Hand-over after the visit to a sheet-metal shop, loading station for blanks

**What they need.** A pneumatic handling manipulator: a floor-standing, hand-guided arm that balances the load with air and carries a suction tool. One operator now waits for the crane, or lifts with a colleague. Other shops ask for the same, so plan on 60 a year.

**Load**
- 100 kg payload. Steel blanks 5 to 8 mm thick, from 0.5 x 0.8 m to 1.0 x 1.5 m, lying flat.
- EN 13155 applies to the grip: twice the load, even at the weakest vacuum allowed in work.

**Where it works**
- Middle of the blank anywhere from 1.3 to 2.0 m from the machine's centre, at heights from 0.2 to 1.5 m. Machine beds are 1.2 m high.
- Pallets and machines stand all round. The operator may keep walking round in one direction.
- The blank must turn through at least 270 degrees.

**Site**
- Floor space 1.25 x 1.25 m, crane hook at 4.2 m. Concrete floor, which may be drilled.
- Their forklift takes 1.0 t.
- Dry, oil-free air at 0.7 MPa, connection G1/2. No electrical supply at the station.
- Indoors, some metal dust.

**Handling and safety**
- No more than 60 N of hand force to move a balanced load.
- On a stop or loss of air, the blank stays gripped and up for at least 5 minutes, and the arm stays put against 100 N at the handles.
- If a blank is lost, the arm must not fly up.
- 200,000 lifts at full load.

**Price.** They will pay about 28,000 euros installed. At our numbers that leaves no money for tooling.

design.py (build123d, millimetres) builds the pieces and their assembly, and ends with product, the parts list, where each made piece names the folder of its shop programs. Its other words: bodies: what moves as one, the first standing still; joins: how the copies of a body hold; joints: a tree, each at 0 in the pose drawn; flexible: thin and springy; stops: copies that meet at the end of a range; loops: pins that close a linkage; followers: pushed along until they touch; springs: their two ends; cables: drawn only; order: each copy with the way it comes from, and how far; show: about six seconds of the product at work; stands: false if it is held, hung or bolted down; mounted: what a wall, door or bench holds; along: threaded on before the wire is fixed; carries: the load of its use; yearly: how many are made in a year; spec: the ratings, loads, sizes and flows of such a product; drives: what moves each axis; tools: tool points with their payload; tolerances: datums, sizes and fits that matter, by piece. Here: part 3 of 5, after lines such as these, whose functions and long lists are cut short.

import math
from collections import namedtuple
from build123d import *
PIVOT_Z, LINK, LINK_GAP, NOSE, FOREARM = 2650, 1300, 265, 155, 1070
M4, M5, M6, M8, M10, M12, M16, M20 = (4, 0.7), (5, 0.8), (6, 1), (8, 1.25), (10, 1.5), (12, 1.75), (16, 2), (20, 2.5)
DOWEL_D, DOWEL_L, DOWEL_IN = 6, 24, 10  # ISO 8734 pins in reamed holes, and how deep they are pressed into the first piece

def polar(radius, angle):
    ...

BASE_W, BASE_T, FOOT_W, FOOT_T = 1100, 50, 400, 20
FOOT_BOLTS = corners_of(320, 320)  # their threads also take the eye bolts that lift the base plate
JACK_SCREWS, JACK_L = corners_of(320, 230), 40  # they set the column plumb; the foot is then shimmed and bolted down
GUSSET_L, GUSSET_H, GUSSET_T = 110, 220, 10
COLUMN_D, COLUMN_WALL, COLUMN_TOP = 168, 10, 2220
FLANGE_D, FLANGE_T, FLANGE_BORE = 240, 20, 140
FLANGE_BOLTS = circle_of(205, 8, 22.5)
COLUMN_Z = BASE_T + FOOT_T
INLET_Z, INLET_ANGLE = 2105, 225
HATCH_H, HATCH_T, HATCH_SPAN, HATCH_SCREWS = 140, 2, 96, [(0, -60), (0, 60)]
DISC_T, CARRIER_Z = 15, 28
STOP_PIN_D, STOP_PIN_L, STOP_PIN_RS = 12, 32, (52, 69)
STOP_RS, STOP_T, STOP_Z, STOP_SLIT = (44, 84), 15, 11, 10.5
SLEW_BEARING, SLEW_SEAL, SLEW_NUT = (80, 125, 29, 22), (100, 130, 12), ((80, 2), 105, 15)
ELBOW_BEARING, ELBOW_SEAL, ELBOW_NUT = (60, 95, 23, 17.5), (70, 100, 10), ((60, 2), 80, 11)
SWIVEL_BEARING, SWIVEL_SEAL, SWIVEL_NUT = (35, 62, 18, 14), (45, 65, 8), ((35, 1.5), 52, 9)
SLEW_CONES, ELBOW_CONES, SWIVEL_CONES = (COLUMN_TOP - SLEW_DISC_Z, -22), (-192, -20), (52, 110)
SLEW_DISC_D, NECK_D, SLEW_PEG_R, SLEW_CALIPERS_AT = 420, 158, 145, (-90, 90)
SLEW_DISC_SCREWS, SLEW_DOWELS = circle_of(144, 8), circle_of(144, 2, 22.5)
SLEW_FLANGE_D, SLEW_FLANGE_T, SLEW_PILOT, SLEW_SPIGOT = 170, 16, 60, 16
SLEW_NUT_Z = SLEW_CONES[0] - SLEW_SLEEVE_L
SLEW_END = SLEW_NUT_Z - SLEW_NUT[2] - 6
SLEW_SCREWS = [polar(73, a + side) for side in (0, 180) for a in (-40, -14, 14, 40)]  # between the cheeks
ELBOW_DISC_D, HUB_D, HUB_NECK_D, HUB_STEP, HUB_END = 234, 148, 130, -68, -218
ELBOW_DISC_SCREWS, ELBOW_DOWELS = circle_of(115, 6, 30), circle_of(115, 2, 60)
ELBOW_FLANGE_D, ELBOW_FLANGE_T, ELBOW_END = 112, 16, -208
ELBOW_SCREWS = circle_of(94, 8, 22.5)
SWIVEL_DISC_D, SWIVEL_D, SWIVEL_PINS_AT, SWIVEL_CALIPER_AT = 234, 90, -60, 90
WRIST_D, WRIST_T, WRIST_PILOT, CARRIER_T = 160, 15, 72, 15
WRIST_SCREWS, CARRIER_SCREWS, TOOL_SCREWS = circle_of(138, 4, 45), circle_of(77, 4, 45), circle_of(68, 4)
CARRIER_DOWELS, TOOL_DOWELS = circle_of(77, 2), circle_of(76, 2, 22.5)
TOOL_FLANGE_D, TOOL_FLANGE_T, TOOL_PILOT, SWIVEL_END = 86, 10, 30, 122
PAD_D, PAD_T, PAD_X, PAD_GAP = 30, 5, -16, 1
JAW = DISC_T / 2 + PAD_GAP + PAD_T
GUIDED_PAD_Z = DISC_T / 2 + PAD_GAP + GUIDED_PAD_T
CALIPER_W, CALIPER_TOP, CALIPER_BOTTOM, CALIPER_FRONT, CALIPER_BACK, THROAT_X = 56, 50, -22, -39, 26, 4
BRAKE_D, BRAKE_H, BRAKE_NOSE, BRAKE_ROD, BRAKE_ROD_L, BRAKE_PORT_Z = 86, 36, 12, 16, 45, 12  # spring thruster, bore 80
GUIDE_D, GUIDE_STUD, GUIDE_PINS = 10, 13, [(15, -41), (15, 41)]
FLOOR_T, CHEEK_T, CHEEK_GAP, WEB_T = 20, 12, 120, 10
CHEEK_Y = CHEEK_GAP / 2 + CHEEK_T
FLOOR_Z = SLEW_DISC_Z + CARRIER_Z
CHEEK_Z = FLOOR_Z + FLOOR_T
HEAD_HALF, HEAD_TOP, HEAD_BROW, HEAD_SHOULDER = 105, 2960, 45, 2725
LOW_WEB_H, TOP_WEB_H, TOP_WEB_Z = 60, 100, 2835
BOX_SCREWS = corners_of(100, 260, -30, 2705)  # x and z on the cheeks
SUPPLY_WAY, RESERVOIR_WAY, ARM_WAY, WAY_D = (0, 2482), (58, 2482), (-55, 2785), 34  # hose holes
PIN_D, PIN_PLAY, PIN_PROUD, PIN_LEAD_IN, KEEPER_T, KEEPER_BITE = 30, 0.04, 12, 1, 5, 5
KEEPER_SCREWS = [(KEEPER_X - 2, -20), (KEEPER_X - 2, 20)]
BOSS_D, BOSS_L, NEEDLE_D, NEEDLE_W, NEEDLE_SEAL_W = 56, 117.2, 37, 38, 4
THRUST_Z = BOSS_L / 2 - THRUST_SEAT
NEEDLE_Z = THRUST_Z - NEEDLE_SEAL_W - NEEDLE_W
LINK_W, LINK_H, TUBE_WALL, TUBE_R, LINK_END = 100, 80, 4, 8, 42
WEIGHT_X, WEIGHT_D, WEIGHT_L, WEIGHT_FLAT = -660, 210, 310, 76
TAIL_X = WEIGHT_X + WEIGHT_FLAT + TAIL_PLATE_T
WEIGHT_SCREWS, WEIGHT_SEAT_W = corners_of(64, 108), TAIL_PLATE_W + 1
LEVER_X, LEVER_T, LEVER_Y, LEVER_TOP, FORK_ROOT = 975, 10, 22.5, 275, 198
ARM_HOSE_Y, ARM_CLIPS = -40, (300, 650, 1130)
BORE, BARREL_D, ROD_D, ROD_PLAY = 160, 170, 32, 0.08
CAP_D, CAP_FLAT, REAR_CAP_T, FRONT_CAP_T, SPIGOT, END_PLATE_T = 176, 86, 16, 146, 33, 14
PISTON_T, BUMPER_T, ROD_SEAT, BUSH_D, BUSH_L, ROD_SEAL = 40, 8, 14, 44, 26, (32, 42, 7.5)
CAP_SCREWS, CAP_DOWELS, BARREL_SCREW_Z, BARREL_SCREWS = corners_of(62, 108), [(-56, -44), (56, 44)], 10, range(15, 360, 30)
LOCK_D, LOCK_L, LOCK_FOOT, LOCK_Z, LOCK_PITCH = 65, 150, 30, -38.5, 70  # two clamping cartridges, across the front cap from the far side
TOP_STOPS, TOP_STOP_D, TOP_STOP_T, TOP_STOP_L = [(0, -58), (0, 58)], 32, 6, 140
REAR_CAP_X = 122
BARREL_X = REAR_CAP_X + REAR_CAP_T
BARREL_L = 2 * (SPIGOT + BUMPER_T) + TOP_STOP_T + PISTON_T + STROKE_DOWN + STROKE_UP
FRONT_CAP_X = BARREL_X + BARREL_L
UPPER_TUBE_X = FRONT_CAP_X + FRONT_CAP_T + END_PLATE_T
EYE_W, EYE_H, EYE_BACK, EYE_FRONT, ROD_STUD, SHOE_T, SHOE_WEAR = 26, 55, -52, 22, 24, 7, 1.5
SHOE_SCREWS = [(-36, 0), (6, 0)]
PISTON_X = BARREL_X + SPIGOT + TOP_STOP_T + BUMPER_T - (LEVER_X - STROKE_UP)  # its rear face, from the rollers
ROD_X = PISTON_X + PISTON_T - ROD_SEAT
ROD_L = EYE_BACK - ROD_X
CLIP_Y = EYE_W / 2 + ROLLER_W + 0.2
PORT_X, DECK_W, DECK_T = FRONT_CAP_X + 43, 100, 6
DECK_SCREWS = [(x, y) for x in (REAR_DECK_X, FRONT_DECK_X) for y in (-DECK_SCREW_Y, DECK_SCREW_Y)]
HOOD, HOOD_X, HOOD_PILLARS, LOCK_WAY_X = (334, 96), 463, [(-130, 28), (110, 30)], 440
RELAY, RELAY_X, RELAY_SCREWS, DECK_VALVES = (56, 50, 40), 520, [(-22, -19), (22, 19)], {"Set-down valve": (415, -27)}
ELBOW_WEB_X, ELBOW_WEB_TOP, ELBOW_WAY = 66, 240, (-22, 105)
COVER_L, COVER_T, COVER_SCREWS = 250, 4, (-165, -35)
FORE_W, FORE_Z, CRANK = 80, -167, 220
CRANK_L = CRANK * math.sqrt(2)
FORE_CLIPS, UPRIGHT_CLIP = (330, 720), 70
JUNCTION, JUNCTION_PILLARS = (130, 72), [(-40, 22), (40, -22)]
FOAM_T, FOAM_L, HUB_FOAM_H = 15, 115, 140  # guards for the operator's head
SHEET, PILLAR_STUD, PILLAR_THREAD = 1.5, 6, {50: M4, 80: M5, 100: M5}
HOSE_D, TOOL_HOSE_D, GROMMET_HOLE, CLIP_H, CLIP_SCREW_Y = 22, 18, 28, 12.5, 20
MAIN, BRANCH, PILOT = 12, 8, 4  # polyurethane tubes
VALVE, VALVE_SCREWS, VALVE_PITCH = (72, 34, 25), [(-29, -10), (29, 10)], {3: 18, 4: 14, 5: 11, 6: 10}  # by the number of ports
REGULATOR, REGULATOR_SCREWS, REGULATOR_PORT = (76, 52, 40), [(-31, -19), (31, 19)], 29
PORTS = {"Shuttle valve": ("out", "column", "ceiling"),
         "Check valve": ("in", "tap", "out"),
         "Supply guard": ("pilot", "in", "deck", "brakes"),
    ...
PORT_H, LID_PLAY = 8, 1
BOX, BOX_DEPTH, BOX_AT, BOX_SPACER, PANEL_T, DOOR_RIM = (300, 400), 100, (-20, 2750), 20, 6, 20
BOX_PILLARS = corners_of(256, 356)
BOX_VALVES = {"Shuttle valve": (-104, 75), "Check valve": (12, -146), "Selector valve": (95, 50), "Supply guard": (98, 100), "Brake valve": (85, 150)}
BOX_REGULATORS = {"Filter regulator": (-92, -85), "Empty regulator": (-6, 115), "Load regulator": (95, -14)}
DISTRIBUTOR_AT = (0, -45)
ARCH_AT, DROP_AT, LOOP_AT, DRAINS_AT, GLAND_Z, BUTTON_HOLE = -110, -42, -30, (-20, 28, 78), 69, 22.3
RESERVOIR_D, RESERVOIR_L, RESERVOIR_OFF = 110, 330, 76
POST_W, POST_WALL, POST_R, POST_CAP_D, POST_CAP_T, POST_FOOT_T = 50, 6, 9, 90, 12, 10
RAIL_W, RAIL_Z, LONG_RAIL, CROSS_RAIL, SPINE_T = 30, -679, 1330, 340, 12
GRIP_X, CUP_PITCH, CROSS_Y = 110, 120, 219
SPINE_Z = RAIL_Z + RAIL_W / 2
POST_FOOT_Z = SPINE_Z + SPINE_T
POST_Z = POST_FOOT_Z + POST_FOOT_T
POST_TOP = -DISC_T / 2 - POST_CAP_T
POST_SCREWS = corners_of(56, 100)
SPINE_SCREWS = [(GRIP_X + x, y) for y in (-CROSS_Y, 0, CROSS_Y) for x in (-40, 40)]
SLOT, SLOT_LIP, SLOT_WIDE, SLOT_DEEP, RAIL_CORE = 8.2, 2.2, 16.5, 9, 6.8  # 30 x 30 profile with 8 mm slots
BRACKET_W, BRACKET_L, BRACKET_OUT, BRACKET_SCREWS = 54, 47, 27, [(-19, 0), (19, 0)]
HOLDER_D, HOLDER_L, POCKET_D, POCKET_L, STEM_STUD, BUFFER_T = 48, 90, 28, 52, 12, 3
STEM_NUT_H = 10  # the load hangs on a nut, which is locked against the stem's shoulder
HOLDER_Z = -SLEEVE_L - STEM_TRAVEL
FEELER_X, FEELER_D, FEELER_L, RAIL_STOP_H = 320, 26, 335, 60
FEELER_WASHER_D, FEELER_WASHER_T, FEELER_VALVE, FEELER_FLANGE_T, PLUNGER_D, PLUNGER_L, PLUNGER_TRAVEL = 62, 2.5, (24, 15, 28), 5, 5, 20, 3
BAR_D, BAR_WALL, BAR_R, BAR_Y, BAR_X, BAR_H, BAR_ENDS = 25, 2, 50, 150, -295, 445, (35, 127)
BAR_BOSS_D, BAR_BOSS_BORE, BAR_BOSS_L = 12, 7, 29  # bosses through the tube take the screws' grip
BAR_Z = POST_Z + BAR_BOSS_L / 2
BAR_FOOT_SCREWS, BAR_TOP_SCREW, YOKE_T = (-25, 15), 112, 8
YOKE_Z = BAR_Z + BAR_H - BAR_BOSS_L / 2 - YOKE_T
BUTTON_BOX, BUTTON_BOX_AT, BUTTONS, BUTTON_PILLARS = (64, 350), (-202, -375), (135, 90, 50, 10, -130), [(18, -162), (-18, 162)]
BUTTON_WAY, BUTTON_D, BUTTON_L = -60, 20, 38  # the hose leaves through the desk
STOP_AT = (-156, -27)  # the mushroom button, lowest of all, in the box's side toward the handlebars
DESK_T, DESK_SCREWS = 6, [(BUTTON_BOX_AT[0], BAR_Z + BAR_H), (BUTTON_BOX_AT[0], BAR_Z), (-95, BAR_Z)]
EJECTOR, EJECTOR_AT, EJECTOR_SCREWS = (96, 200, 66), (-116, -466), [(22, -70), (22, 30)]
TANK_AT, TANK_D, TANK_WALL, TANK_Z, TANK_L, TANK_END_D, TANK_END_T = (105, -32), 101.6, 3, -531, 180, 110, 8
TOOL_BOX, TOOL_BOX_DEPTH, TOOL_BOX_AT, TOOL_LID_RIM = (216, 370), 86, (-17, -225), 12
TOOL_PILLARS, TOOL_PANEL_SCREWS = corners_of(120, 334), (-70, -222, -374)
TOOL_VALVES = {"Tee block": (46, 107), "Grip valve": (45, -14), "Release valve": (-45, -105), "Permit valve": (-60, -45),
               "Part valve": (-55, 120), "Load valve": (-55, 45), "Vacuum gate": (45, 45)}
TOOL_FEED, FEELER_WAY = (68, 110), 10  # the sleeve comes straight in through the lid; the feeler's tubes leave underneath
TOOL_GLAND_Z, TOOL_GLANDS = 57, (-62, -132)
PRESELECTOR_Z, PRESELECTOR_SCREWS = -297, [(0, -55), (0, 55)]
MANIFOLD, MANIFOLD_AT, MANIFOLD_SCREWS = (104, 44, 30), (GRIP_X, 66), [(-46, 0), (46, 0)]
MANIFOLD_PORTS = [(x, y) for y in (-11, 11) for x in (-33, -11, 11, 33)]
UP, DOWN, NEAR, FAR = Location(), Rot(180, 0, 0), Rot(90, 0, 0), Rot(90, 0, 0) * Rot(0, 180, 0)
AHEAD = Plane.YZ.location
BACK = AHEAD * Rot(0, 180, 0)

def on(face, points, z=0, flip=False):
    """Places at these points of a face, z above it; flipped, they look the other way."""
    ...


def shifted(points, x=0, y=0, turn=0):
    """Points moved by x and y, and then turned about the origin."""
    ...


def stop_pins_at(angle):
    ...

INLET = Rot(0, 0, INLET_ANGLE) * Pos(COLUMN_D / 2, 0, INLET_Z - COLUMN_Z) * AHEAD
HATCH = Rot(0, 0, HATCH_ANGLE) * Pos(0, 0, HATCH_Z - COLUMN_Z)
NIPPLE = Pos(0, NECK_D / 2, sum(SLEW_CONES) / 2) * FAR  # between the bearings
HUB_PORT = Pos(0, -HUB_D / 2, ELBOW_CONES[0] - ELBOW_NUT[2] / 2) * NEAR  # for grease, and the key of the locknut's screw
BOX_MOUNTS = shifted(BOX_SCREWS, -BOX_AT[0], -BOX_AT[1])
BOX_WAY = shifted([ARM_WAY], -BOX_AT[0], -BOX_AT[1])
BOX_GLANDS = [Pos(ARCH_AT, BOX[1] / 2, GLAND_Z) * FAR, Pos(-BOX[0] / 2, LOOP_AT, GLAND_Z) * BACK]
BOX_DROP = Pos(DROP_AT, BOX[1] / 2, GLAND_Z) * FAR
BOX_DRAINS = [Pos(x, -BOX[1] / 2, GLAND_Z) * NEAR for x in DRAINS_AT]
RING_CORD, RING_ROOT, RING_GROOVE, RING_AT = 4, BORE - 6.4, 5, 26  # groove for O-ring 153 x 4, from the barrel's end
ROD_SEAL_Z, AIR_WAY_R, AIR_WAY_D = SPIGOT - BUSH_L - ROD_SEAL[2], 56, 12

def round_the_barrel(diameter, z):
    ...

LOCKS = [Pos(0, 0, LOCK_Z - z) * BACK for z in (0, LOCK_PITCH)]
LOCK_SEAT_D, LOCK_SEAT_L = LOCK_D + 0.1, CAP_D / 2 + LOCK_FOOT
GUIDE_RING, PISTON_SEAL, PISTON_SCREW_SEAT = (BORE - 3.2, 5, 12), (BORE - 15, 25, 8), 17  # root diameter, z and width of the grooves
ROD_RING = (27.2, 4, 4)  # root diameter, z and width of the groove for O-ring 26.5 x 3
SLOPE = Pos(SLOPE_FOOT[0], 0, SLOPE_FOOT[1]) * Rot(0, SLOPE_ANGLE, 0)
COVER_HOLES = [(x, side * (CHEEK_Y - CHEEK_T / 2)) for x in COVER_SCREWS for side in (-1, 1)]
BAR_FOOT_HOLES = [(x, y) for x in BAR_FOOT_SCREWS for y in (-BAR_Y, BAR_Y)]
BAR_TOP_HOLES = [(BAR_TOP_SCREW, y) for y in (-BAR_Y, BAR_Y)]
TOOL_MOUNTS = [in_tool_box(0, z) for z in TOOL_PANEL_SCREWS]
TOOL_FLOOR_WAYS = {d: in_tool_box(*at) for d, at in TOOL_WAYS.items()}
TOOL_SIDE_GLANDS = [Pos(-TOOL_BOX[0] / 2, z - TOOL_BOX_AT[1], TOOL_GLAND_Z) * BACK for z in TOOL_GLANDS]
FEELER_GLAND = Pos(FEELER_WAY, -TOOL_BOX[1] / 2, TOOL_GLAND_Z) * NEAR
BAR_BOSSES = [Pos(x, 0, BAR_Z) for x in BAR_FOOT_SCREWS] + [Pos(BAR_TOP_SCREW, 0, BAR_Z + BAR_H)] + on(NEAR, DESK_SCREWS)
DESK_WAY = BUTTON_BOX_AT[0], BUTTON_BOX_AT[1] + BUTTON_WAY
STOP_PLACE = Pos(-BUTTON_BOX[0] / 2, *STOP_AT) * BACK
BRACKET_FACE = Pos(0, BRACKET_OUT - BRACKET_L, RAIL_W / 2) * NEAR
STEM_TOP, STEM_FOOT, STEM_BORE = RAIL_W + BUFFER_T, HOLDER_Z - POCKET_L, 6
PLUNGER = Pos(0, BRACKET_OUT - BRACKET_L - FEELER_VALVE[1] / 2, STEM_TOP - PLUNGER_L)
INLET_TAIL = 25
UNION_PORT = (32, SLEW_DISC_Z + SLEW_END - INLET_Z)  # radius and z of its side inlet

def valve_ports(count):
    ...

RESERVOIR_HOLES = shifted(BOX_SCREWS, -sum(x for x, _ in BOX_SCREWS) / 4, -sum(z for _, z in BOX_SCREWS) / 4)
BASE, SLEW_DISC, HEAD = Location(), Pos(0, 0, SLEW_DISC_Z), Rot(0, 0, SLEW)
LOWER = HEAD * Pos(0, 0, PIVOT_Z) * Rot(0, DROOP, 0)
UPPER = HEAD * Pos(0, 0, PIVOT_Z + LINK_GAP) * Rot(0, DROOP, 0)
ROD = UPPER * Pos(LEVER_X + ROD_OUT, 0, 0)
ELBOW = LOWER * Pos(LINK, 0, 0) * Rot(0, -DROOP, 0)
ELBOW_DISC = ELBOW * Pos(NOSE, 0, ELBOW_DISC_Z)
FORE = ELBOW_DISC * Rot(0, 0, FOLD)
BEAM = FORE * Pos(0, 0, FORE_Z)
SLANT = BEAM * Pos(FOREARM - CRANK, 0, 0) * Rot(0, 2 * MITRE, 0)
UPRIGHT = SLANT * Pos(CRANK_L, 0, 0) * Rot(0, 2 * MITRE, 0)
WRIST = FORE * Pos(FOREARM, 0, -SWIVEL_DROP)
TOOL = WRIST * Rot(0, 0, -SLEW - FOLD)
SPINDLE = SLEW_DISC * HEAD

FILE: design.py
BOX_FRAME = HEAD * Pos(BOX_AT[0], -CHEEK_Y - BOX_SPACER, BOX_AT[1]) * NEAR
PANEL = BOX_FRAME * Pos(0, 0, SHEET + PANEL_T)
RESERVOIR = HEAD * Pos(sum(x for x, _ in BOX_SCREWS) / 4, CHEEK_Y, sum(z for _, z in BOX_SCREWS) / 4) * FAR
REAR_CAP, FRONT_CAP = UPPER * Pos(BARREL_X, 0, 0) * AHEAD, UPPER * Pos(FRONT_CAP_X, 0, 0) * BACK
PISTON = ROD * Pos(PISTON_X, 0, 0) * AHEAD
DECK = UPPER * Pos(0, 0, CAP_FLAT + DECK_T)
TOOL_BOX_FRAME = TOOL * Pos(TOOL_BOX_AT[0], POST_W / 2, TOOL_BOX_AT[1]) * FAR
TOOL_PANEL = TOOL_BOX_FRAME * Pos(0, 0, SHEET + PANEL_T)
DESK = TOOL * Pos(0, BAR_BOSS_L / 2 - BAR_Y, 0) * NEAR
BUTTON_FACE = DESK * Pos(*BUTTON_BOX_AT, 50 + SHEET)
LONG = TOOL * Pos(GRIP_X, 0, RAIL_Z)
CROSS = [LONG * Rot(0, 0, turn) * Pos(0, -CROSS_Y, 0) for turn in (0, 180)]
BESIDE_RAIL = Pos(0, -RAIL_W / 2 - BRACKET_OUT, -RAIL_W / 2)
CUP_XS = (-CUP_PITCH, 0, CUP_PITCH)
STEMS = [rail * Pos(x, 0, 0) * BESIDE_RAIL for rail in CROSS for x in CUP_XS] + [LONG * BESIDE_RAIL]
FEELER = LONG * Pos(FEELER_X - GRIP_X, 0, 0) * BESIDE_RAIL
ELBOW_STOP, SWIVEL_STOP = ELBOW_DISC * Rot(0, 0, 180), WRIST * Rot(0, 0, SWIVEL_CALIPER_AT + 180)
CALIPERS = {**{name: SPINDLE * Rot(0, 0, angle) * Pos(SLEW_DISC_D / 2, 0, 0) for name, angle in zip(("slew", "far slew"), SLEW_CALIPERS_AT)},
            "elbow": ELBOW_DISC * Pos(ELBOW_DISC_D / 2, 0, 0),
            "swivel": WRIST * Rot(0, 0, SWIVEL_CALIPER_AT) * Pos(SWIVEL_DISC_D / 2, 0, 0)}

# ================================================================ where each copy goes, in the order of assembly
PLACES, BODIES, JOINS, ORDER, NAMED = {}, {"base": []}, [], [], {}


def point(frame, *xyz):
    return [round(v, 4) for v in (frame * Pos(*xyz)).position]


def toward(frame, *xyz):
    return [round(v, 6) for v in (frame * Pos(*xyz)).position - frame.position]


def last(piece, back=0):
    return f"{piece}-{len(PLACES[piece]) - back}"


def fit(piece, body, places, travel=20, way=None, **joins):
    """One step: copies of a piece come from way (their own z, if left out); weld, press and glue name what they are joined to."""
    places, names = places if isinstance(places, list) else [places], []
    for place in places:
        PLACES.setdefault(piece, []).append(place)
        names.append(last(piece))
    BODIES.setdefault(body, []).extend(names)
    JOINS.extend([name, other, how] for how, others in joins.items() for other in others for name in names)
    return {"put": names, "from": way or toward(places[0], 0, 0, 1), "travel": travel}


def both(step, other):
    return {**step, "put": step["put"] + other["put"]}


def along(step, *moves):
    return {"put": step["put"], "path": list(moves)}


def stretched(step):
    return {"put": step["put"], "in_place": "opened"}


def screws(thread, length, body, places, kind="Screw"):
    return fit(f"{kind} M{thread[0]}x{length}", body, places, length + 5)


def group(name, *steps):
    ORDER.append({"group": name, "steps": list(steps)})


def bring(name, way, travel):
    return {"put": ["@" + name], "from": way, "travel": travel}


ABOVE, BELOW = [0, 0, 1], [0, 0, -1]


def bearing_ends(frame, cones):
    """The back faces of the lower and the upper cone."""
    return frame * Pos(0, 0, cones[0]), frame * Pos(0, 0, cones[1]) * DOWN


def bearing(joint, seat, fixed, turning, housing):
    """A taper roller, from its own end of the housing. The inner one goes in first and the seal shuts it in; the outer one follows the spindle, and the locknut follows it."""
    return both(fit(f"{joint} bearing cup", fixed, seat, 110, toward(seat, 0, 0, -1), press=[housing]), fit(f"{joint} bearing cone", turning, seat))


def dowels(body, face, points, piece):
    return fit("Dowel", body, on(face, points, -DOWEL_IN), DOWEL_IN + 5, press=[piece])


def fixed_stop(joint, body, frame, carrier):
    """The two pins of an end stop, along the frame's x."""
    step = fit("Stop pin", body, on(frame, stop_pins_at(0), STOP_Z), STOP_PIN_L, BELOW, press=[carrier])
    NAMED[f"{joint} buffer"] = last("Stop pin")
    return step


def buffer(joint, body, frame):
    return fit(f"{joint} buffer", body, frame * Pos(0, 0, STOP_Z), 80, toward(frame, 1, 0, 0), snap=[NAMED[f"{joint} buffer"]])


def moving_stop(joint, body, frame, angle, disc):
    step = fit("Stop pin", body, on(frame, stop_pins_at(angle), -DISC_T / 2), press=[disc])
    NAMED[f"{joint} stop"] = last("Stop pin")
    return step


def caliper(joint):
    frame, body, piston = CALIPERS[joint], f"{joint} caliper", f"{joint} brake piston"
    rod = frame * Pos(PAD_X, 0, GUIDED_PAD_Z)
    group(f"{joint} thruster",
          both(fit("Brake cylinder", body, frame * Pos(PAD_X, 0, CALIPER_TOP)), fit("Brake rod", piston, rod)),
          fit("Guided pad", piston, rod * DOWN))
    group(body,
          fit("Caliper", body, frame),
          along(fit("Brake pad", body, frame * Pos(PAD_X, 0, -JAW)), [0, 0, 8.3], toward(frame, -55, 0, 0)),
          bring(f"{joint} thruster", ABOVE, 50))


def caliper_on_disc(joint, carrier):
    """The caliper, held open by air, slides into its fork once the joint is closed, and is pinned at once."""
    pins = fit("Guide pin", carrier, on(CALIPERS[joint], GUIDE_PINS, CALIPER_BOTTOM, flip=True), 70)
    NAMED[f"{joint} guide"] = last("Guide pin")
    return [bring(f"{joint} caliper", toward(CALIPERS[joint], 1, 0, 0), 100), pins]


def boss(frame, body, tube):
    return fit("Pivot boss", body, frame * FAR, 125, weld=[tube])


def needles(frame, body, boss_name):
    """Bearing, seal and thrust washer at each end of a boss."""
    return [step for end in (frame * NEAR, frame * FAR) for step in (
        fit("Needle bearing", body, end * Pos(0, 0, NEEDLE_Z), 50, press=[boss_name]),
        fit("Needle seal", body, end * Pos(0, 0, NEEDLE_Z + NEEDLE_W), 10, press=[boss_name]),
        fit("Thrust washer", body, end * Pos(0, 0, THRUST_Z), 10, glue=[boss_name]))]


def pivot(frame, body):
    """Pin and keeper of one pivot."""
    return [fit("Pivot pin", body, frame * FAR, 160),
            fit("Keeper", body, frame * NEAR * Pos(0, 0, -CHEEK_Y - KEEPER_T), 20, toward(frame, -1, 0, 0)),
            screws(M8, 16, body, on(frame * NEAR, KEEPER_SCREWS, -CHEEK_Y - KEEPER_T, flip=True))]


def valves(units, body, face, holes=VALVE_SCREWS, height=VALVE[2]):
    return [*[fit(name, body, face * Pos(*at), 110) for name, at in units.items()],
            screws(M4, height + 5, body, on(face, [p for at in units.values() for p in shifted(holes, *at)], height))]


def covered(piece, body, face, pillars, height):
    return [fit(f"Pillar {height}", body, on(face, pillars)),
            fit(piece, body, face * Pos(0, 0, height + SHEET) * DOWN, height + 30, toward(face, 0, 0, 1)),
            screws(PILLAR_THREAD[height], 2 * PILLAR_THREAD[height][0], body, on(face, pillars, height + SHEET), "Button screw")]


def clips(body, places):
    return [fit("Hose clip", body, places), screws(M4, 8, body, [place * Pos(0, CLIP_SCREW_Y, 2) for place in places], "Button screw")]


def grommets(body, places, sizes, wall):
    return [fit(f"Grommet {d}", body, place, 15, snap=[wall]) for place, d in zip(places, sizes)]


def slot_nuts(rail, length, xs):
    """The nuts of the spine in a rail's top slot, and those of the brackets at xs in its side slot."""
    lip = RAIL_W / 2 - SLOT_LIP
    places = on(rail, [(x - GRIP_X, 0) for x, _ in SPINE_SCREWS[:2]], lip) + on(rail * NEAR, [p for x in xs for p in shifted(BRACKET_SCREWS, x)], lip)
    return fit("Slot nut", "tool", places, length, toward(rail, 1, 0, 0))


def brackets(places):
    return [fit("Stem bracket", "tool", places, 30, toward(places[0], 0, -1, 0)),
            screws(M6, 55, "tool", [hole for place in places for hole in on(place * BRACKET_FACE, BRACKET_SCREWS)])]

# All weldments are MIG fillet welded. Screws, nuts and stems are set with thread locker, and pipe threads with sealant.
group("column",
      fit("Foot plate", "base", Pos(0, 0, BASE_T)),
      fit("Column tube", "base", Pos(0, 0, COLUMN_Z), weld=["Foot plate-1"]),
      *[fit("Gusset", "base", Rot(0, 0, turn) * Pos(COLUMN_D / 2, GUSSET_T / 2, COLUMN_Z) * NEAR, 30, toward(Rot(0, 0, turn), 1, 0, 1), weld=["Foot plate-1", "Column tube-1"])
        for turn in (45, 135, 225, 315)],
      fit("Column flange", "base", Pos(0, 0, COLUMN_TOP - FLANGE_T), weld=["Column tube-1"]),
      fit("Air inlet", "base", Pos(0, 0, COLUMN_Z) * INLET, 30),
      fit("Nut M12", "base", on(BASE, JACK_SCREWS, COLUMN_Z)),
      fit("Jack screw", "base", on(BASE, JACK_SCREWS, BASE_T + JACK_L), JACK_L + 5))

for name in CALIPERS:
    caliper(name)

HEAD_CHEEKS = ["Head cheek-1", "Head cheek-2"]
group("head",
      fit("Head floor", "head", HEAD * Pos(0, 0, FLOOR_Z)),
      fit("Head cheek", "head", [HEAD * Pos(0, y, CHEEK_Z) * NEAR for y in (-CHEEK_GAP / 2, CHEEK_Y)], 30, ABOVE, weld=["Head floor-1"]),
      fit("Low web", "head", HEAD * Pos(HEAD_HALF - 6 - WEB_T, 0, CHEEK_Z) * AHEAD, 40, weld=["Head floor-1", *HEAD_CHEEKS]),
      fit("Low web", "head", HEAD * Pos(WEB_T + 6 - HEAD_HALF, 0, CHEEK_Z) * BACK, 40, weld=["Head floor-1", *HEAD_CHEEKS]),
      fit("Top web", "head", HEAD * Pos(WEB_T + 6 - HEAD_HALF, 0, TOP_WEB_Z) * BACK, 40, weld=HEAD_CHEEKS),
      fit("Slew spindle", "head", SPINDLE, 20, BELOW),
      screws(M12, 35, "head", on(SPINDLE, SLEW_SCREWS, CARRIER_Z + FLOOR_T)),
      fit("Spindle elbow", "head", SPINDLE * Pos(0, 0, CARRIER_Z + 6), 30),
      fit("Stop peg", "head", SPINDLE * Pos(*polar(SLEW_PEG_R, SLEW_CALIPERS_AT[0]), CARRIER_Z) * DOWN))

UNION = SLEW_DISC * Rot(0, 0, INLET_ANGLE) * Pos(0, 0, SLEW_END) * DOWN
SLEW_ENDS, ELBOW_ENDS, SWIVEL_ENDS = bearing_ends(SLEW_DISC, SLEW_CONES), bearing_ends(FORE, ELBOW_CONES), bearing_ends(WRIST, SWIVEL_CONES)
group("slew unit",
      fit("Slew housing", "base", SLEW_DISC),
      fit("Grease nipple", "base", SLEW_DISC * NIPPLE),
      bearing("Slew", SLEW_ENDS[1], "base", "head", "Slew housing-1"),
      fit("Slew seal", "base", SLEW_DISC * Pos(0, 0, -DISC_T / 2) * DOWN, 20, ABOVE, press=["Slew housing-1"]),
      dowels("base", SLEW_DISC * Pos(0, 0, -DISC_T / 2), SLEW_DOWELS, "Slew housing-1"),
      fit("Slew disc", "base", SLEW_DISC * Pos(0, 0, -DISC_T / 2)),
      screws(M6, 25, "base", on(SLEW_DISC, SLEW_DISC_SCREWS, DISC_T / 2), "Sunk screw"),
      bring("head", ABOVE, 280),
      bearing("Slew", SLEW_ENDS[0], "base", "head", "Slew housing-1"),
      fit("Slew seal", "base", SLEW_DISC * Pos(0, 0, SLEW_CONES[0] - SLEW_SPIGOT), 90, BELOW, press=["Slew housing-1"]),
      fit("Slew sleeve", "head", SPINDLE * Pos(0, 0, SLEW_NUT_Z), 95, BELOW),
      fit("Slew locknut", "head", SPINDLE * Pos(0, 0, SLEW_NUT_Z - SLEW_NUT[2]), 30, BELOW),
      *caliper_on_disc("slew", "head"),
      *caliper_on_disc("far slew", "head"),
      both(fit("Union rotor", "head", UNION), fit("Union body", "base", UNION)))

group("lower link",
      fit("Lower link", "lower link", LOWER),
      *[boss(LOWER * Pos(x, 0, 0), "lower link", "Lower link-1") for x in (0, LINK)],
      fit("Lever plate", "lower link", [LOWER * Pos(0, y + LEVER_T / 2, 0) * NEAR for y in (-LEVER_Y, LEVER_Y)], 100, toward(LOWER, 0, 0, 1), weld=["Lower link-1"]),
      fit("Tail plate", "lower link", LOWER * Pos(TAIL_X, 0, 0) * BACK, weld=["Lower link-1"]),
      *needles(LOWER, "lower link", "Pivot boss-1"),
      *needles(LOWER * Pos(LINK, 0, 0), "lower link", "Pivot boss-2"))

group("rear eye",
      fit("Upper stub", "upper link", UPPER),
      boss(UPPER, "upper link", "Upper stub-1"),
      fit("End plate", "upper link", UPPER * Pos(REAR_CAP_X - END_PLATE_T, 0, 0) * AHEAD, weld=["Upper stub-1"]),
      *needles(UPPER, "upper link", "Pivot boss-3"))

group("front tube",
      fit("Upper link", "upper link", UPPER),
      boss(UPPER * Pos(LINK, 0, 0), "upper link", "Upper link-1"),
      fit("End plate", "upper link", UPPER * Pos(UPPER_TUBE_X, 0, 0) * BACK, weld=["Upper link-1"]),
      *needles(UPPER * Pos(LINK, 0, 0), "upper link", "Pivot boss-4"))

FORWARD, REARWARD = toward(UPPER, 1, 0, 0), toward(UPPER, -1, 0, 0)
group("rear cap",
      fit("Rear cap", "upper link", REAR_CAP),
      stretched(fit("Cap ring", "upper link", REAR_CAP * Pos(0, 0, RING_AT))),
      fit("Breather", "upper link", REAR_CAP * Pos(0, 0, -REAR_CAP_T) * DOWN),
      dowels("upper link", REAR_CAP * Pos(0, 0, -REAR_CAP_T) * DOWN, [(x, -y) for x, y in CAP_DOWELS], "Rear cap-1"),
      fit("Top stop", "upper link", on(REAR_CAP, TOP_STOPS, SPIGOT), TOP_STOP_L + 5))

group("front cap",
      fit("Front cap", "upper link", FRONT_CAP),
      stretched(fit("Cap ring", "upper link", FRONT_CAP * Pos(0, 0, RING_AT))),
      fit("Rod seal", "upper link", FRONT_CAP * Pos(0, 0, ROD_SEAL_Z), 55),
      fit("Rod bush", "upper link", FRONT_CAP * Pos(0, 0, SPIGOT - BUSH_L), 45, press=["Front cap-1"]),
      dowels("upper link", FRONT_CAP * Pos(0, 0, -FRONT_CAP_T) * DOWN, [(x, -y) for x, y in CAP_DOWELS], "Front cap-1"),
      fit("Rod lock", "upper link", [FRONT_CAP * lock for lock in LOCKS], LOCK_SEAT_L + 5))

group("piston",
      fit("Piston rod", "piston", ROD * Pos(ROD_X, 0, 0) * AHEAD),
      stretched(fit("Rod ring", "piston", ROD * Pos(ROD_X + ROD_RING[1] + ROD_RING[2] / 2, 0, 0) * AHEAD)),
      fit("Piston", "piston", PISTON, 20, REARWARD),
      screws(M16, 30, "piston", PISTON * Pos(0, 0, PISTON_SCREW_SEAT) * DOWN),
      stretched(fit("Guide ring", "piston", PISTON * Pos(0, 0, GUIDE_RING[1]))),
      stretched(fit("Piston seal", "piston", PISTON * Pos(0, 0, PISTON_SEAL[1]))),
      fit("Rear bumper", "piston", PISTON * DOWN, glue=["Piston-1"]),
      fit("Bumper", "piston", PISTON * Pos(0, 0, PISTON_T), ROD_L + ROD_STUD, glue=["Piston-1"]))

group("rod eye",
      fit("Rod eye", "piston", ROD),
      *[step for face in (UP, DOWN) for step in (fit("Guide shoe", "piston", ROD * face * Pos(0, 0, EYE_H / 2)),
                                                 screws(M4, 12, "piston", on(ROD * face, SHOE_SCREWS, EYE_H / 2 + SHOE_T - SHOE_WEAR), "Sunk screw"))],
      fit("Roller pin", "piston", ROD * FAR, 60),
      *[fit("Track roller", "piston", ROD * face * Pos(0, 0, EYE_W / 2 + 0.1), 30) for face in (NEAR, FAR)],
      fit("Roller clip", "piston", [ROD * NEAR * Pos(0, 0, z) for z in (CLIP_Y, -CLIP_Y - 1.3)], 25, REARWARD))

group("upper link",
      bring("piston", REARWARD, 20),
      bring("front cap", FORWARD, 550),
      fit("Cylinder barrel", "upper link", REAR_CAP, BARREL_L + 10, REARWARD),
      bring("rear cap", REARWARD, 50),
      *[screws(M6, 16, "upper link", [REAR_CAP * a, REAR_CAP * b], "Sunk screw")
        for a, b in zip(round_the_barrel(BARREL_D, BARREL_SCREW_Z), round_the_barrel(BARREL_D, BARREL_L - BARREL_SCREW_Z))],
      bring("rod eye", FORWARD, 40),
      bring("front tube", FORWARD, 560),
      screws(M10, 30, "upper link", on(UPPER * AHEAD, CAP_SCREWS, UPPER_TUBE_X)),
      bring("rear eye", REARWARD, 110),
      screws(M10, 30, "upper link", on(UPPER * AHEAD, CAP_SCREWS, REAR_CAP_X - END_PLATE_T, flip=True)),
      fit("Nut M12", "upper link", on(UPPER * AHEAD, TOP_STOPS, REAR_CAP_X - END_PLATE_T, flip=True), 85),
      fit("Valve deck", "upper link", DECK * Pos(0, 0, -DECK_T), 40),
      screws(M6, 16, "upper link", on(DECK, DECK_SCREWS)),
      fit("Blocking valve", "upper link", UPPER * Pos(PORT_X, 0, CAP_FLAT)),
      *valves({"Relay valve": (RELAY_X, 0)}, "upper link", DECK, RELAY_SCREWS, RELAY[2]),
      *valves(DECK_VALVES, "upper link", DECK),
      *covered("Valve hood", "upper link", DECK * Pos(HOOD_X, 0, 0), HOOD_PILLARS, 80))

group("elbow bracket",
      fit("Elbow floor", "elbow bracket", ELBOW_DISC * Pos(0, 0, CARRIER_Z)),
      fit("Elbow web", "elbow bracket", ELBOW * Pos(ELBOW_WEB_X, 0, 0) * AHEAD, 20, ABOVE, weld=["Elbow floor-1"]),
      *[fit("Elbow cheek", "elbow bracket", ELBOW * Pos(0, y, 0) * NEAR, 20, toward(ELBOW, 0, y, 0), weld=["Elbow floor-1", "Elbow web-1"]) for y in (-CHEEK_GAP / 2, CHEEK_Y)],
      fit("Elbow spindle", "elbow bracket", ELBOW_DISC, 520),
      screws(M10, 35, "elbow bracket", on(ELBOW_DISC, ELBOW_SCREWS, CARRIER_Z + FLOOR_T + ELBOW_FLANGE_T)),
      fixed_stop("Elbow", "elbow bracket", ELBOW_STOP, "Elbow floor-1"),
      fit("Elbow cover", "elbow bracket", ELBOW * SLOPE),
      screws(M5, 12, "elbow bracket", on(ELBOW * SLOPE, COVER_HOLES, COVER_T)))

group("forearm",
      fit("Elbow hub", "forearm", FORE),
      fit("Forearm beam", "forearm", BEAM, 30, toward(BEAM, 1, 0, 0), weld=["Elbow hub-1"]),
      fit("Forearm crank", "forearm", SLANT, 30, toward(SLANT, 1, 0, 0), weld=["Forearm beam-1"]),
      fit("Forearm upright", "forearm", UPRIGHT, 30, BELOW, weld=["Forearm crank-1"]),
      fit("Wrist flange", "forearm", WRIST * Pos(0, 0, SWIVEL_CONES[1]), 20, BELOW, weld=["Forearm upright-1"]),
      bearing("Elbow", ELBOW_ENDS[1], "forearm", "elbow bracket", "Elbow hub-1"),
      fit("Elbow seal", "forearm", FORE * Pos(0, 0, -DISC_T / 2) * DOWN, 20, ABOVE, press=["Elbow hub-1"]),
      dowels("forearm", FORE * Pos(0, 0, -DISC_T / 2), ELBOW_DOWELS, "Elbow hub-1"),
      fit("Elbow disc", "forearm", FORE * Pos(0, 0, -DISC_T / 2)),
      screws(M6, 25, "forearm", on(FORE, ELBOW_DISC_SCREWS, DISC_T / 2), "Sunk screw"),
      moving_stop("elbow", "forearm", FORE, 0, "Elbow disc-1"),
      *clips("forearm", on(BEAM, [(x, 0) for x in FORE_CLIPS], FORE_W / 2)),
      *clips("forearm", on(UPRIGHT, [(UPRIGHT_CLIP, 0)], FORE_W / 2)),
      *covered("Junction cover", "forearm", SLANT * Pos(CRANK_L / 2, 0, FORE_W / 2), JUNCTION_PILLARS, 50),
      *[fit("Forearm pad", "forearm", frame * Pos(start + k * FOAM_L, 0, 0), 50, toward(frame, 0, 0, -1), glue=[name])
        for frame, start, count, name in ((BEAM, 240, 5, "Forearm beam-1"), (SLANT, 40, 2, "Forearm crank-1"), (UPRIGHT, 30, 1, "Forearm upright-1")) for k in range(count)])

group("swivel housing",
      fit("Swivel housing", "forearm", WRIST),
      bearing("Swivel", SWIVEL_ENDS[0], "forearm", "tool", "Swivel housing-1"),
      fit("Swivel seal", "forearm", WRIST * Pos(0, 0, CARRIER_Z + CARRIER_T), 20, BELOW, press=["Swivel housing-1"]),
      dowels("forearm", WRIST * Pos(0, 0, CARRIER_Z + CARRIER_T) * DOWN, CARRIER_DOWELS, "Swivel housing-1"),
      fit("Swivel carrier", "forearm", WRIST * Pos(0, 0, CARRIER_Z), 20, BELOW),
      screws(M5, 25, "forearm", on(WRIST, CARRIER_SCREWS, CARRIER_Z, flip=True), "Sunk screw"),
      fixed_stop("Swivel", "forearm", SWIVEL_STOP, "Swivel carrier-1"))

for k, stem in enumerate(STEMS, 1):
    holder = stem * Pos(0, 0, HOLDER_Z)
    group(f"stem {k}",
          fit("Cup holder", f"stem {k}", holder),
          fit("Stem", f"stem {k}", stem, 70),
          both(*[fit(part, f"stem {k}", holder * Pos(0, 0, -HOLDER_L), 20, BELOW) for part in ("Cup fitting", "Suction cup")]),
          fit("Stem spring", "tool", holder * Pos(0, 0, -POCKET_L), 300))

group("long rail",
      fit("Long rail", "tool", LONG),
      slot_nuts(LONG, LONG_RAIL, (0, FEELER_X - GRIP_X)),
      *brackets([STEMS[6]]),
      fit("Stem bracket", "tool", FEELER, 30, toward(FEELER, 0, -1, 0)),
      both(fit("Feeler valve", "tool", FEELER, 30, toward(FEELER, 0, -1, 0)), fit("Feeler plunger", "feeler plunger", FEELER * PLUNGER)),
      screws(M6, 60, "tool", on(FEELER * BRACKET_FACE, BRACKET_SCREWS, FEELER_FLANGE_T)),
      fit("Rail cap", "tool", LONG * Pos(-LONG_RAIL / 2, 0, 0) * BACK, press=["Long rail-1"]),
      fit("Rail stop", "tool", LONG * Pos(LONG_RAIL / 2, 0, 0) * AHEAD),
      screws(M8, 20, "tool", LONG * Pos(LONG_RAIL / 2 + DESK_T, 0, 0) * AHEAD))

for k, cross in enumerate(CROSS, 1):
    group(f"cross rail {k}",
          fit("Cross rail", "tool", cross),
          slot_nuts(cross, CROSS_RAIL, CUP_XS),
          *brackets(STEMS[3 * k - 3:3 * k]),
          *[fit("Rail cap", "tool", cross * face * Pos(0, 0, CROSS_RAIL / 2), press=[f"Cross rail-{k}"]) for face in (AHEAD, BACK)])

group("gripper",
      fit("Spine", "tool", TOOL * Pos(0, 0, SPINE_Z)),
      *[bring(name, BELOW, 20) for name in ("long rail", "cross rail 1", "cross rail 2")],
      screws(M6, 20, "tool", on(TOOL, SPINE_SCREWS, POST_FOOT_Z)),
      fit("Stem sleeve", "tool", STEMS, 40, BELOW),
      *[bring(f"stem {k}", BELOW, 220) for k in range(1, len(STEMS) + 1)],
      fit("Stem buffer", "tool", [stem * Pos(0, 0, RAIL_W) for stem in STEMS]),
      *[fit(piece, f"stem {k}", stem * Pos(0, 0, STEM_TOP + z), 30) for piece, z in (("Stem nut", 0), ("Stem elbow", STEM_NUT_H)) for k, stem in enumerate(STEMS, 1)],
      fit("Feeler guide", "tool", FEELER, 40, BELOW),
      fit("Feeler rod", "feeler", FEELER, FEELER_L + 50, BELOW),
      fit("Stem buffer", "tool", FEELER * Pos(0, 0, RAIL_W)),
      fit("Feeler washer", "feeler", FEELER * Pos(0, 0, STEM_TOP)),
      screws(M10, 25, "feeler", FEELER * Pos(0, 0, STEM_TOP + FEELER_WASHER_T)),
      fit("Feeler foot", "feeler", FEELER * Pos(0, 0, -FEELER_L), 30, BELOW),
      fit("Manifold", "tool", TOOL * Pos(*MANIFOLD_AT, POST_FOOT_Z)),
      screws(M5, 40, "tool", on(TOOL, shifted(MANIFOLD_SCREWS, *MANIFOLD_AT), POST_FOOT_Z + MANIFOLD[2])))

BUTTON_PLACES = on(BUTTON_FACE, [(0, y) for y in BUTTONS])
group("button box",
      fit("Button box", "tool", BUTTON_FACE * DOWN),
      fit("Button valve", "tool", [BUTTON_PLACES[k] for k in (0, 1, 4)], 45),
      fit("Latching button valve", "tool", BUTTON_PLACES[2], 45),
      fit("Vacuum indicator", "tool", BUTTON_PLACES[3], 45),
      fit("Ring nut", "tool", [place * Pos(0, 0, -SHEET) * DOWN for place in BUTTON_PLACES], 55),
      fit("Ring nut", "tool", BUTTON_FACE * STOP_PLACE * Pos(0, 0, -SHEET) * DOWN, 50, toward(BUTTON_FACE, 0, 0, -1)),
      fit("Stop valve", "tool", BUTTON_FACE * STOP_PLACE, 45))

for k, y in enumerate((-BAR_Y, BAR_Y), 1):
    bar, name = TOOL * Pos(0, y, 0), f"Handlebar-{k}"
    group(f"handlebar {k}",
          fit("Handlebar", "tool", bar),
          *[fit("Bar boss", "tool", [bar * place for place in places], 35, weld=[name]) for places in (BAR_BOSSES[:3], BAR_BOSSES[3:])],
          fit("Bar plug", "tool", [bar * Pos(x, 0, z) * AHEAD for x, z in zip(BAR_ENDS, (BAR_Z, BAR_Z + BAR_H))], 10, press=[name]))

group("tool box",
      fit("Tool box", "tool", TOOL_BOX_FRAME),
      fit("Tool panel", "tool", TOOL_BOX_FRAME * Pos(0, 0, SHEET), 100),
      *valves(TOOL_VALVES, "tool", TOOL_PANEL),
      *grommets("tool", on(TOOL_BOX_FRAME, TOOL_FLOOR_WAYS.values(), flip=True), TOOL_FLOOR_WAYS, "Tool box-1"),
      *grommets("tool", [TOOL_BOX_FRAME * gland for gland in TOOL_SIDE_GLANDS], [TOOL_HOSE_D] * 2, "Tool box-1"),
      *grommets("tool", [TOOL_BOX_FRAME * FEELER_GLAND], [12], "Tool box-1"))

group("tool",
      fit("Tool post", "tool", TOOL),
      fit("Post cap", "tool", TOOL * Pos(0, 0, POST_TOP), weld=["Tool post-1"]),
      fit("Post foot", "tool", TOOL * Pos(0, 0, POST_FOOT_Z), 20, BELOW, weld=["Tool post-1"]),
      fit("Tank end", "tool", TOOL * Pos(0, 0, TANK_Z - TANK_END_T), 20, toward(TOOL, 1, 0, 0), weld=["Tool post-1"]),
      fit("Tank tube", "tool", TOOL * Pos(*TANK_AT, TANK_Z), weld=["Tank end-1"]),
      fit("Tank end", "tool", TOOL * Pos(0, 0, TANK_Z + TANK_L), weld=["Tool post-1", "Tank tube-1"]),
      fit("Handle yoke", "tool", TOOL * Pos(0, 0, YOKE_Z), 20, toward(TOOL, 1, 0, 0), weld=["Tool post-1"]),
      dowels("tool", TOOL * Pos(0, 0, -DISC_T / 2), TOOL_DOWELS, "Post cap-1"),
      fit("Swivel disc", "tool", TOOL * Pos(0, 0, -DISC_T / 2)),
      fit("Swivel spindle", "tool", TOOL, 30),
      screws(M8, 35, "tool", on(TOOL, TOOL_SCREWS, DISC_T / 2 + TOOL_FLANGE_T)),
      moving_stop("swivel", "tool", TOOL, SWIVEL_PINS_AT, "Swivel disc-1"),
      bring("swivel housing", ABOVE, 130),
      bearing("Swivel", SWIVEL_ENDS[1], "forearm", "tool", "Swivel housing-1"),
      fit("Swivel locknut", "tool", TOOL * Pos(0, 0, SWIVEL_CONES[1] + SWIVEL_NUT[2]) * DOWN, 20, ABOVE),
      *caliper_on_disc("swivel", "forearm"),
      fit("Vacuum valve", "tool", TOOL * Pos(*TANK_AT, TANK_Z + TANK_L + TANK_END_T), 15),
      fit("Vacuum filter", "tool", TOOL * Pos(*TANK_AT, TANK_Z - TANK_END_T) * DOWN, 15),
      bring("gripper", BELOW, 80),
      screws(M8, 20, "tool", on(TOOL, POST_SCREWS, POST_Z)),
      fit("Preselector", "tool", TOOL * Pos(0, -POST_W / 2, PRESELECTOR_Z) * NEAR),
      screws(M5, 20, "tool", on(TOOL * NEAR, shifted(PRESELECTOR_SCREWS, 0, PRESELECTOR_Z), POST_W / 2 + 15)),
      bring("tool box", toward(TOOL, 0, 1, 0), 30),
      screws(M6, 14, "tool", on(TOOL_PANEL, TOOL_MOUNTS)),
      *covered("Tool lid", "tool", TOOL_PANEL, TOOL_PILLARS, 80),
      *grommets("tool", on(TOOL_PANEL, [TOOL_FEED], 80 + SHEET), [HOSE_D], "Tool lid-1"),
      *[bring(f"handlebar {k}", toward(TOOL, 0, side, 0), 40) for k, side in ((1, -1), (2, 1))],
      screws(M6, 35, "tool", on(TOOL, BAR_FOOT_HOLES, POST_Z + BAR_BOSS_L) + on(TOOL, BAR_TOP_HOLES, YOKE_Z + YOKE_T + BAR_BOSS_L)),
      fit("Handle desk", "tool", DESK * Pos(0, 0, -DESK_T), 20, toward(TOOL, 0, 1, 0)),
      screws(M6, 35, "tool", on(DESK, DESK_SCREWS, BAR_BOSS_L)),
      fit("Desk grommet", "tool", on(DESK, [DESK_WAY], -DESK_T, flip=True), 15, snap=["Handle desk-1"]),
      fit("Pillar 50", "tool", on(DESK, shifted(BUTTON_PILLARS, *BUTTON_BOX_AT))),
      bring("button box", toward(DESK, 0, 0, 1), 70),
      screws(M4, 8, "tool", on(BUTTON_FACE, BUTTON_PILLARS), "Button screw"),
      fit("Ejector", "tool", DESK * Pos(*EJECTOR_AT), 80),
      screws(M5, 40, "tool", on(DESK, shifted(EJECTOR_SCREWS, *EJECTOR_AT), 35)))

group("valve box",
      fit("Valve box", "head", BOX_FRAME),
      fit("Valve panel", "head", BOX_FRAME * Pos(0, 0, SHEET), 110),
      *valves(BOX_VALVES, "head", PANEL),
      *valves(BOX_REGULATORS, "head", PANEL, REGULATOR_SCREWS, REGULATOR[2]),
      fit("Manifold", "head", PANEL * Pos(*DISTRIBUTOR_AT), 110),
      screws(M5, 35, "head", on(PANEL, shifted(MANIFOLD_SCREWS, *DISTRIBUTOR_AT), MANIFOLD[2])),
      fit("Pillar 100", "head", on(PANEL, BOX_PILLARS), 110),
      *grommets("head", [BOX_FRAME * gland for gland in BOX_GLANDS + BOX_DRAINS], (HOSE_D, HOSE_D, BRANCH, BRANCH, MAIN), "Valve box-1"),
      fit("Drop coupling", "head", BOX_FRAME * BOX_DROP),
      along(fit("Ring nut", "head", BOX_FRAME * BOX_DROP * Pos(0, 0, -SHEET) * DOWN), [0, 0, -14], toward(BOX_FRAME, 0, 0, 80)))

ORDER += [
    fit("Base plate", "base", BASE),
    bring("column", ABOVE, 20),
    fit("Foot washer", "base", on(BASE, FOOT_BOLTS, COLUMN_Z)),
    fit("Foot bolt", "base", on(BASE, FOOT_BOLTS, COLUMN_Z + 3), 60),
    bring("slew unit", ABOVE, 150),
    *[along(screws(M16, 40, "base", on(BASE, half, COLUMN_TOP - FLANGE_T, flip=True)), [0, 0, -50], [0, y, 0]) for half, y in ((FLANGE_BOLTS[:4], 300), (FLANGE_BOLTS[4:], -300))],
    along(fit("Column hatch", "base", Pos(0, 0, COLUMN_Z) * HATCH), toward(HATCH, 2, 0, 0), [0, 0, -20], toward(HATCH, 40, 0, 0)),
    screws(M5, 10, "base", on(Pos(0, 0, COLUMN_Z) * HATCH * AHEAD, HATCH_SCREWS, COLUMN_D / 2 + HATCH_T), "Button screw"),
    bring("lower link", toward(LOWER, 1, 0, 0), 850),
    *pivot(HEAD * Pos(0, 0, PIVOT_Z), "head"),
    bring("upper link", toward(UPPER, 0, 0, 1), 200),
    *pivot(HEAD * Pos(0, 0, PIVOT_Z + LINK_GAP), "head"),
    fit("Counterweight", "lower link", LOWER * Pos(WEIGHT_X, 0, 0) * NEAR, 20, toward(LOWER, -1, 0, 0)),
    along(screws(M12, 30, "lower link", on(LOWER * AHEAD, WEIGHT_SCREWS, TAIL_X)), toward(LOWER, 40, 0, 0), toward(LOWER, 0, 300, 0)),
    *clips("lower link", on(LOWER, [(x, ARM_HOSE_Y) for x in ARM_CLIPS], LINK_H / 2)),
    bring("elbow bracket", toward(ELBOW, 1, 0, 0), 130),
    *pivot(ELBOW, "elbow bracket"),
    *pivot(ELBOW * Pos(0, 0, LINK_GAP), "elbow bracket"),
    bring("forearm", BELOW, 290),
    bearing("Elbow", ELBOW_ENDS[0], "forearm", "elbow bracket", "Elbow hub-1"),
    fit("Elbow locknut", "elbow bracket", ELBOW_DISC * Pos(0, 0, ELBOW_CONES[0] - ELBOW_NUT[2]), 40, BELOW),
    fit("Hub plug", "forearm", FORE * HUB_PORT * Pos(0, 0, -0.5)),
    fit("Hub cap", "forearm", FORE * Pos(0, 0, HUB_END), 15, BELOW, press=["Elbow hub-1"]),
    fit("Hub pad", "forearm", FORE * Pos(0, 0, HUB_END), HUB_FOAM_H + 10, BELOW, glue=["Elbow hub-1"]),
    *caliper_on_disc("elbow", "elbow bracket"),
    bring("tool", BELOW, 30),
    screws(M10, 25, "forearm", on(WRIST, WRIST_SCREWS, SWIVEL_CONES[1] + WRIST_T)),
    buffer("Elbow", "elbow bracket", ELBOW_STOP),
    buffer("Swivel", "forearm", SWIVEL_STOP),
    fit("Reservoir", "head", RESERVOIR),
    screws(M8, 16, "head", on(RESERVOIR, RESERVOIR_HOLES, 4)),
    fit("Box spacer", "head", on(HEAD * NEAR, BOX_SCREWS, CHEEK_Y)),
    bring("valve box", toward(BOX_FRAME, 0, 0, 1), 30),
    screws(M8, 40, "head", on(PANEL, BOX_MOUNTS)),
    fit("Box door", "head", PANEL * Pos(0, 0, 100 + SHEET) * DOWN, 50, toward(PANEL, 0, 0, 1)),
    screws(M5, 10, "head", on(PANEL, BOX_PILLARS, 100 + SHEET), "Button screw"),
    fit("Blind grommet", "head", on(PANEL, [BOX_REGULATORS["Empty regulator"]], 100 + SHEET), 15, snap=["Box door-1"])]

# ================================================================ hoses
def hose(diameter, finish, *legs):
    """A hose in free curves through points, straight between the first two and the last two; each leg is (body, frame, points)."""
    marks = [(body, Vector(point(frame, *p))) for body, frame, points in legs for p in points]
    runs = [(b[1] - a[1]).normalized() for a, b in zip(marks, marks[1:])]
    ways = [runs[0], *[(a + b).normalized() for a, b in zip(runs, runs[1:])], runs[-1]]
    ways[1], ways[-2] = ways[0], ways[-1]
    return {"d": diameter, "finish": finish, "through": [[body, list(at), list(way)] for (body, at), way in zip(marks, ways)]}


def tube(diameter, body, frame, *corners):
    """A polyurethane tube in straight runs, bent at each corner to a little over three diameters."""
    corners = [Vector(point(frame, *p)) for p in corners]
    runs = [(b - a).normalized() for a, b in zip(corners, corners[1:])]
    marks = [(corners[0], runs[0])]
    for at, a, b in zip(corners[1:], runs, runs[1:]):
        back = 3.4 * diameter * math.tan(math.radians(a.get_angle(b)) / 2)
        marks += [(at - a * back, a), (at + b * back, b)]
    return {"d": diameter, "finish": TUBE, "through": [[body, list(at), list(way)] for at, way in [*marks, (corners[-1], runs[-1])]]}


def port(name, which):
    """The mouth of a valve's port on its panel; those of regulators and the distributor are counted from the left."""
    if name in BOX_REGULATORS:
        x, y = BOX_REGULATORS[name]
        return x + (-REGULATOR_PORT, REGULATOR_PORT)[which], y, REGULATOR[2] + PORT_H
    if name == "Distributor":
        return *shifted(MANIFOLD_PORTS, *DISTRIBUTOR_AT)[which], MANIFOLD[2] + PORT_H
    x, y = {**BOX_VALVES, **TOOL_VALVES, **DECK_VALVES}[name]
    return x + valve_ports(len(PORTS[name]))[PORTS[name].index(which)], y, VALVE[2] + PORT_H


def lines(body, frame, *rows):
    """Tubes over a panel. A row is (diameter, height, start, *via, end); an end is a port or a hole in the floor, or the way in from a wall."""
    def lead(end, height):
        return end if isinstance(end, list) else [end, (*end[:2], height)]
    return [tube(d, body, frame, *lead(start, height), *[(*p, height) for p in via], *lead(end, height)[::-1]) for d, height, start, *via, end in rows]


def from_wall(x, y, z, dx, dy):
    return [(x, y, z), (x + dx, y + dy, z)]


ARM_LINES, ARCH_LINES = ("permit", "brake", "run", "load"), ("lock", "pilot", "guard", "permit")
BUTTON_LINES = ("grip", "run", "upper", "indicator", "supply", "lower")


def in_sleeve(line, pilots):
    """Where a tube lies in the arm's or the arch's sleeve: the supply below the middle, and four pilot tubes in an arc above it."""
    return (0, -3) if line == "supply" else polar(7, 156 - 44 * pilots.index(line))


def in_button_hose(line):
    return polar(5, 60 * BUTTON_LINES.index(line))


def arm_way(line):
    return *shifted([in_sleeve(line, ARM_LINES)], *BOX_WAY[0])[0], ARM_SLEEVE_IN


def arch_way(line):
    dx, dz = in_sleeve(line, ARCH_LINES)
    return from_wall(ARCH_AT + dx, BOX[1] / 2 - 1, GLAND_IN + dz, 0, -22)


def hood_way(line):
    dy, dz = in_sleeve(line, ARCH_LINES)
    return from_wall(HOOD_WAY_X, -dy, HOOD_WAY_Z + dz, 25, 0)


def drain(k):
    return from_wall(DRAINS_AT[k], 1 - BOX[1] / 2, GLAND_IN, 0, 20)


def feed(line):
    return *shifted([in_sleeve(line, ARM_LINES)], *TOOL_FEED)[0], 80


def floor_way(diameter, dx=0, dy=0):
    return TOOL_FLOOR_WAYS[diameter][0] + dx, TOOL_FLOOR_WAYS[diameter][1] + dy, 0


def button_way(line):
    return floor_way(TOOL_HOSE_D, *in_button_hose(line))


def side_gland(k, dy=0):
    return from_wall(1 - TOOL_BOX[0] / 2, TOOL_GLANDS[k] - TOOL_BOX_AT[1] + dy, TOOL_GLAND_IN, 17, 0)


def feeler_way(side):
    return from_wall(FEELER_WAY + 2.5 * side, 1 - TOOL_BOX[1] / 2, TOOL_GLAND_IN, 0, 17)


def feeler_tube(side):
    """One of the two tubes from the tool box to the feeler's valve."""
    x, y, z = TOOL_BOX_AT[0] - FEELER_WAY - 2.5 * side, -RAIL_W / 2 - BRACKET_L - 10 - 2.3 * side, RAIL_Z + 10
    return tube(PILOT, "tool", TOOL, (x, TOOL_GLAND_Y, TOOL_BOX_AT[1] - TOOL_BOX[1] / 2 + 1), (x, TOOL_GLAND_Y, -500 - 3 * side), (x, 130, -630 - 3 * side),
                (220 - 3 * side, 130 + 3 * side, -640 - 3 * side), (220 - 3 * side, -30, -640), (250 - 3 * side, y, z), (FEELER_X - FEELER_VALVE[0] / 2, y, z))


def button_mouth(line, z):
    x, y = in_button_hose(line)
    return [(x, BUTTON_WAY + y, z), (x, BUTTON_WAY + y, -50)]


def button_line(way, z, first, to):
    """A pilot tube from the side of a button valve to the next, or to a line of the hose."""
    x, lane, turn = way * BUTTON_D / 2, way * BUTTON_LANE, BUTTON_WAY + math.copysign(30, BUTTONS[first] - BUTTON_WAY)
    end = [(lane, turn, z), *button_mouth(to, z)] if to in BUTTON_LINES else [(lane, BUTTONS[to], z), (x, BUTTONS[to], z)]
    return tube(PILOT, "tool", BUTTON_FACE, (x, BUTTONS[first], z), (lane, BUTTONS[first], z), *end)


def stop_line(x, *corners):
    return tube(PILOT, "tool", BUTTON_FACE, (x, STOP_AT[0] + BUTTON_D / 2, STOP_AT[1]), (x, BUTTONS[4] + BUTTON_D, STOP_AT[1]), *corners)


def manifold_port(k, above=0):
    x, y = MANIFOLD_PORTS[k]
    return MANIFOLD_AT[0] + x, MANIFOLD_AT[1] + y, POST_FOOT_Z + MANIFOLD[2] + PORT_H + above


def cup_tube(k, outlet, *via):
    return hose(8, TUBE, ("tool", TOOL, [manifold_port(outlet), manifold_port(outlet, 3), *via]), (f"stem {k}", STEMS[k - 1], [(x, 0, STEM_TOP + STEM_NUT_H + 22) for x in (25, 22)]))


CONDUIT, TUBE = "black rubber", "#3c4658 plastic"
LAID, LINK_LAID = FORE_W / 2 + CLIP_H, LINK_H / 2 + CLIP_H
GLAND_Y, GLAND_IN = -CHEEK_Y - BOX_SPACER - GLAND_Z, GLAND_Z - SHEET - PANEL_T
BOX_TOP, BOX_FOOT, BOX_REAR = BOX_AT[1] + BOX[1] / 2, BOX_AT[1] - BOX[1] / 2, BOX_AT[0] - BOX[0] / 2
ARCH_X, DROP_X, LOOP_Z = BOX_AT[0] + ARCH_AT, BOX_AT[0] + DROP_AT, BOX_AT[1] + LOOP_AT
TOOL_GLAND_X, TOOL_GLAND_Y, TOOL_GLAND_IN = TOOL_BOX_AT[0] + TOOL_BOX[0] / 2, POST_W / 2 + TOOL_GLAND_Z, TOOL_GLAND_Z - SHEET - PANEL_T
FLOOR_Y = POST_W / 2 + SHEET + PANEL_T
HOOD_WAY_X, HOOD_WAY_Z, ARM_SLEEVE_IN, BUTTON_LANE = 310, 28, 10, 24
DESK_Y = BAR_BOSS_L / 2 - BAR_Y
BRAKE_PORT = CALIPER_TOP + BRAKE_PORT_Z
DRAIN_XS = [BOX_AT[0] + x for x in DRAINS_AT]
LOCK_X, LOCK_Y, ROD_Z = FRONT_CAP_X - LOCK_Z, LOCK_L - LOCK_FOOT, -CAP_FLAT - DECK_T  # from the deck


def brake_port(joint, side, lead=14):
    return f"{joint} caliper", CALIPERS[joint], [(PAD_X, side * (BRAKE_D / 2 + y), BRAKE_PORT) for y in (lead, 0)]


HOSES = [
    # supply: column inlet, rotary union, hollow spindle, loop to the valve box; or the drop from the ceiling
    tube(MAIN, "base", Rot(0, 0, INLET_ANGLE), (COLUMN_D / 2 - INLET_TAIL, 0, INLET_Z), (UNION_PORT[0], 0, INLET_Z)),
    hose(HOSE_D, CONDUIT, ("head", HEAD, [(0, -26, SUPPLY_WAY[1]), (0, -68, SUPPLY_WAY[1]), (-24, -123, 2478), (-90, -149, 2462), (-215, -140, 2428), (-350, GLAND_Y, 2420), (-455, GLAND_Y, 2490),
                                          (-462, GLAND_Y, 2590), (-375, GLAND_Y, 2675), (-250, GLAND_Y, 2716), (BOX_REAR - 16, GLAND_Y, LOOP_Z), (BOX_REAR + 1, GLAND_Y, LOOP_Z)])),
    hose(MAIN, "#9a9c9e plastic", ("head", HEAD, [(DROP_X, GLAND_Y, BOX_TOP + 310), (DROP_X, GLAND_Y, BOX_TOP + 130)])),
    # reservoir and slew brakes
    hose(MAIN, CONDUIT, ("head", HEAD, [(DRAIN_XS[2], GLAND_Y, BOX_FOOT + 1), (DRAIN_XS[2], GLAND_Y, BOX_FOOT - 16), (DRAIN_XS[2], -141, 2498), (RESERVOIR_WAY[0], -82, RESERVOIR_WAY[1] + 6), (RESERVOIR_WAY[0], 0, RESERVOIR_WAY[1] + 6),
                                        (RESERVOIR_WAY[0], 73, RESERVOIR_WAY[1] + 4), (35, 115, 2475), (-13, 140, 2484), (-30, CHEEK_Y + RESERVOIR_OFF, 2518), (-30, CHEEK_Y + RESERVOIR_OFF, 2526)])),
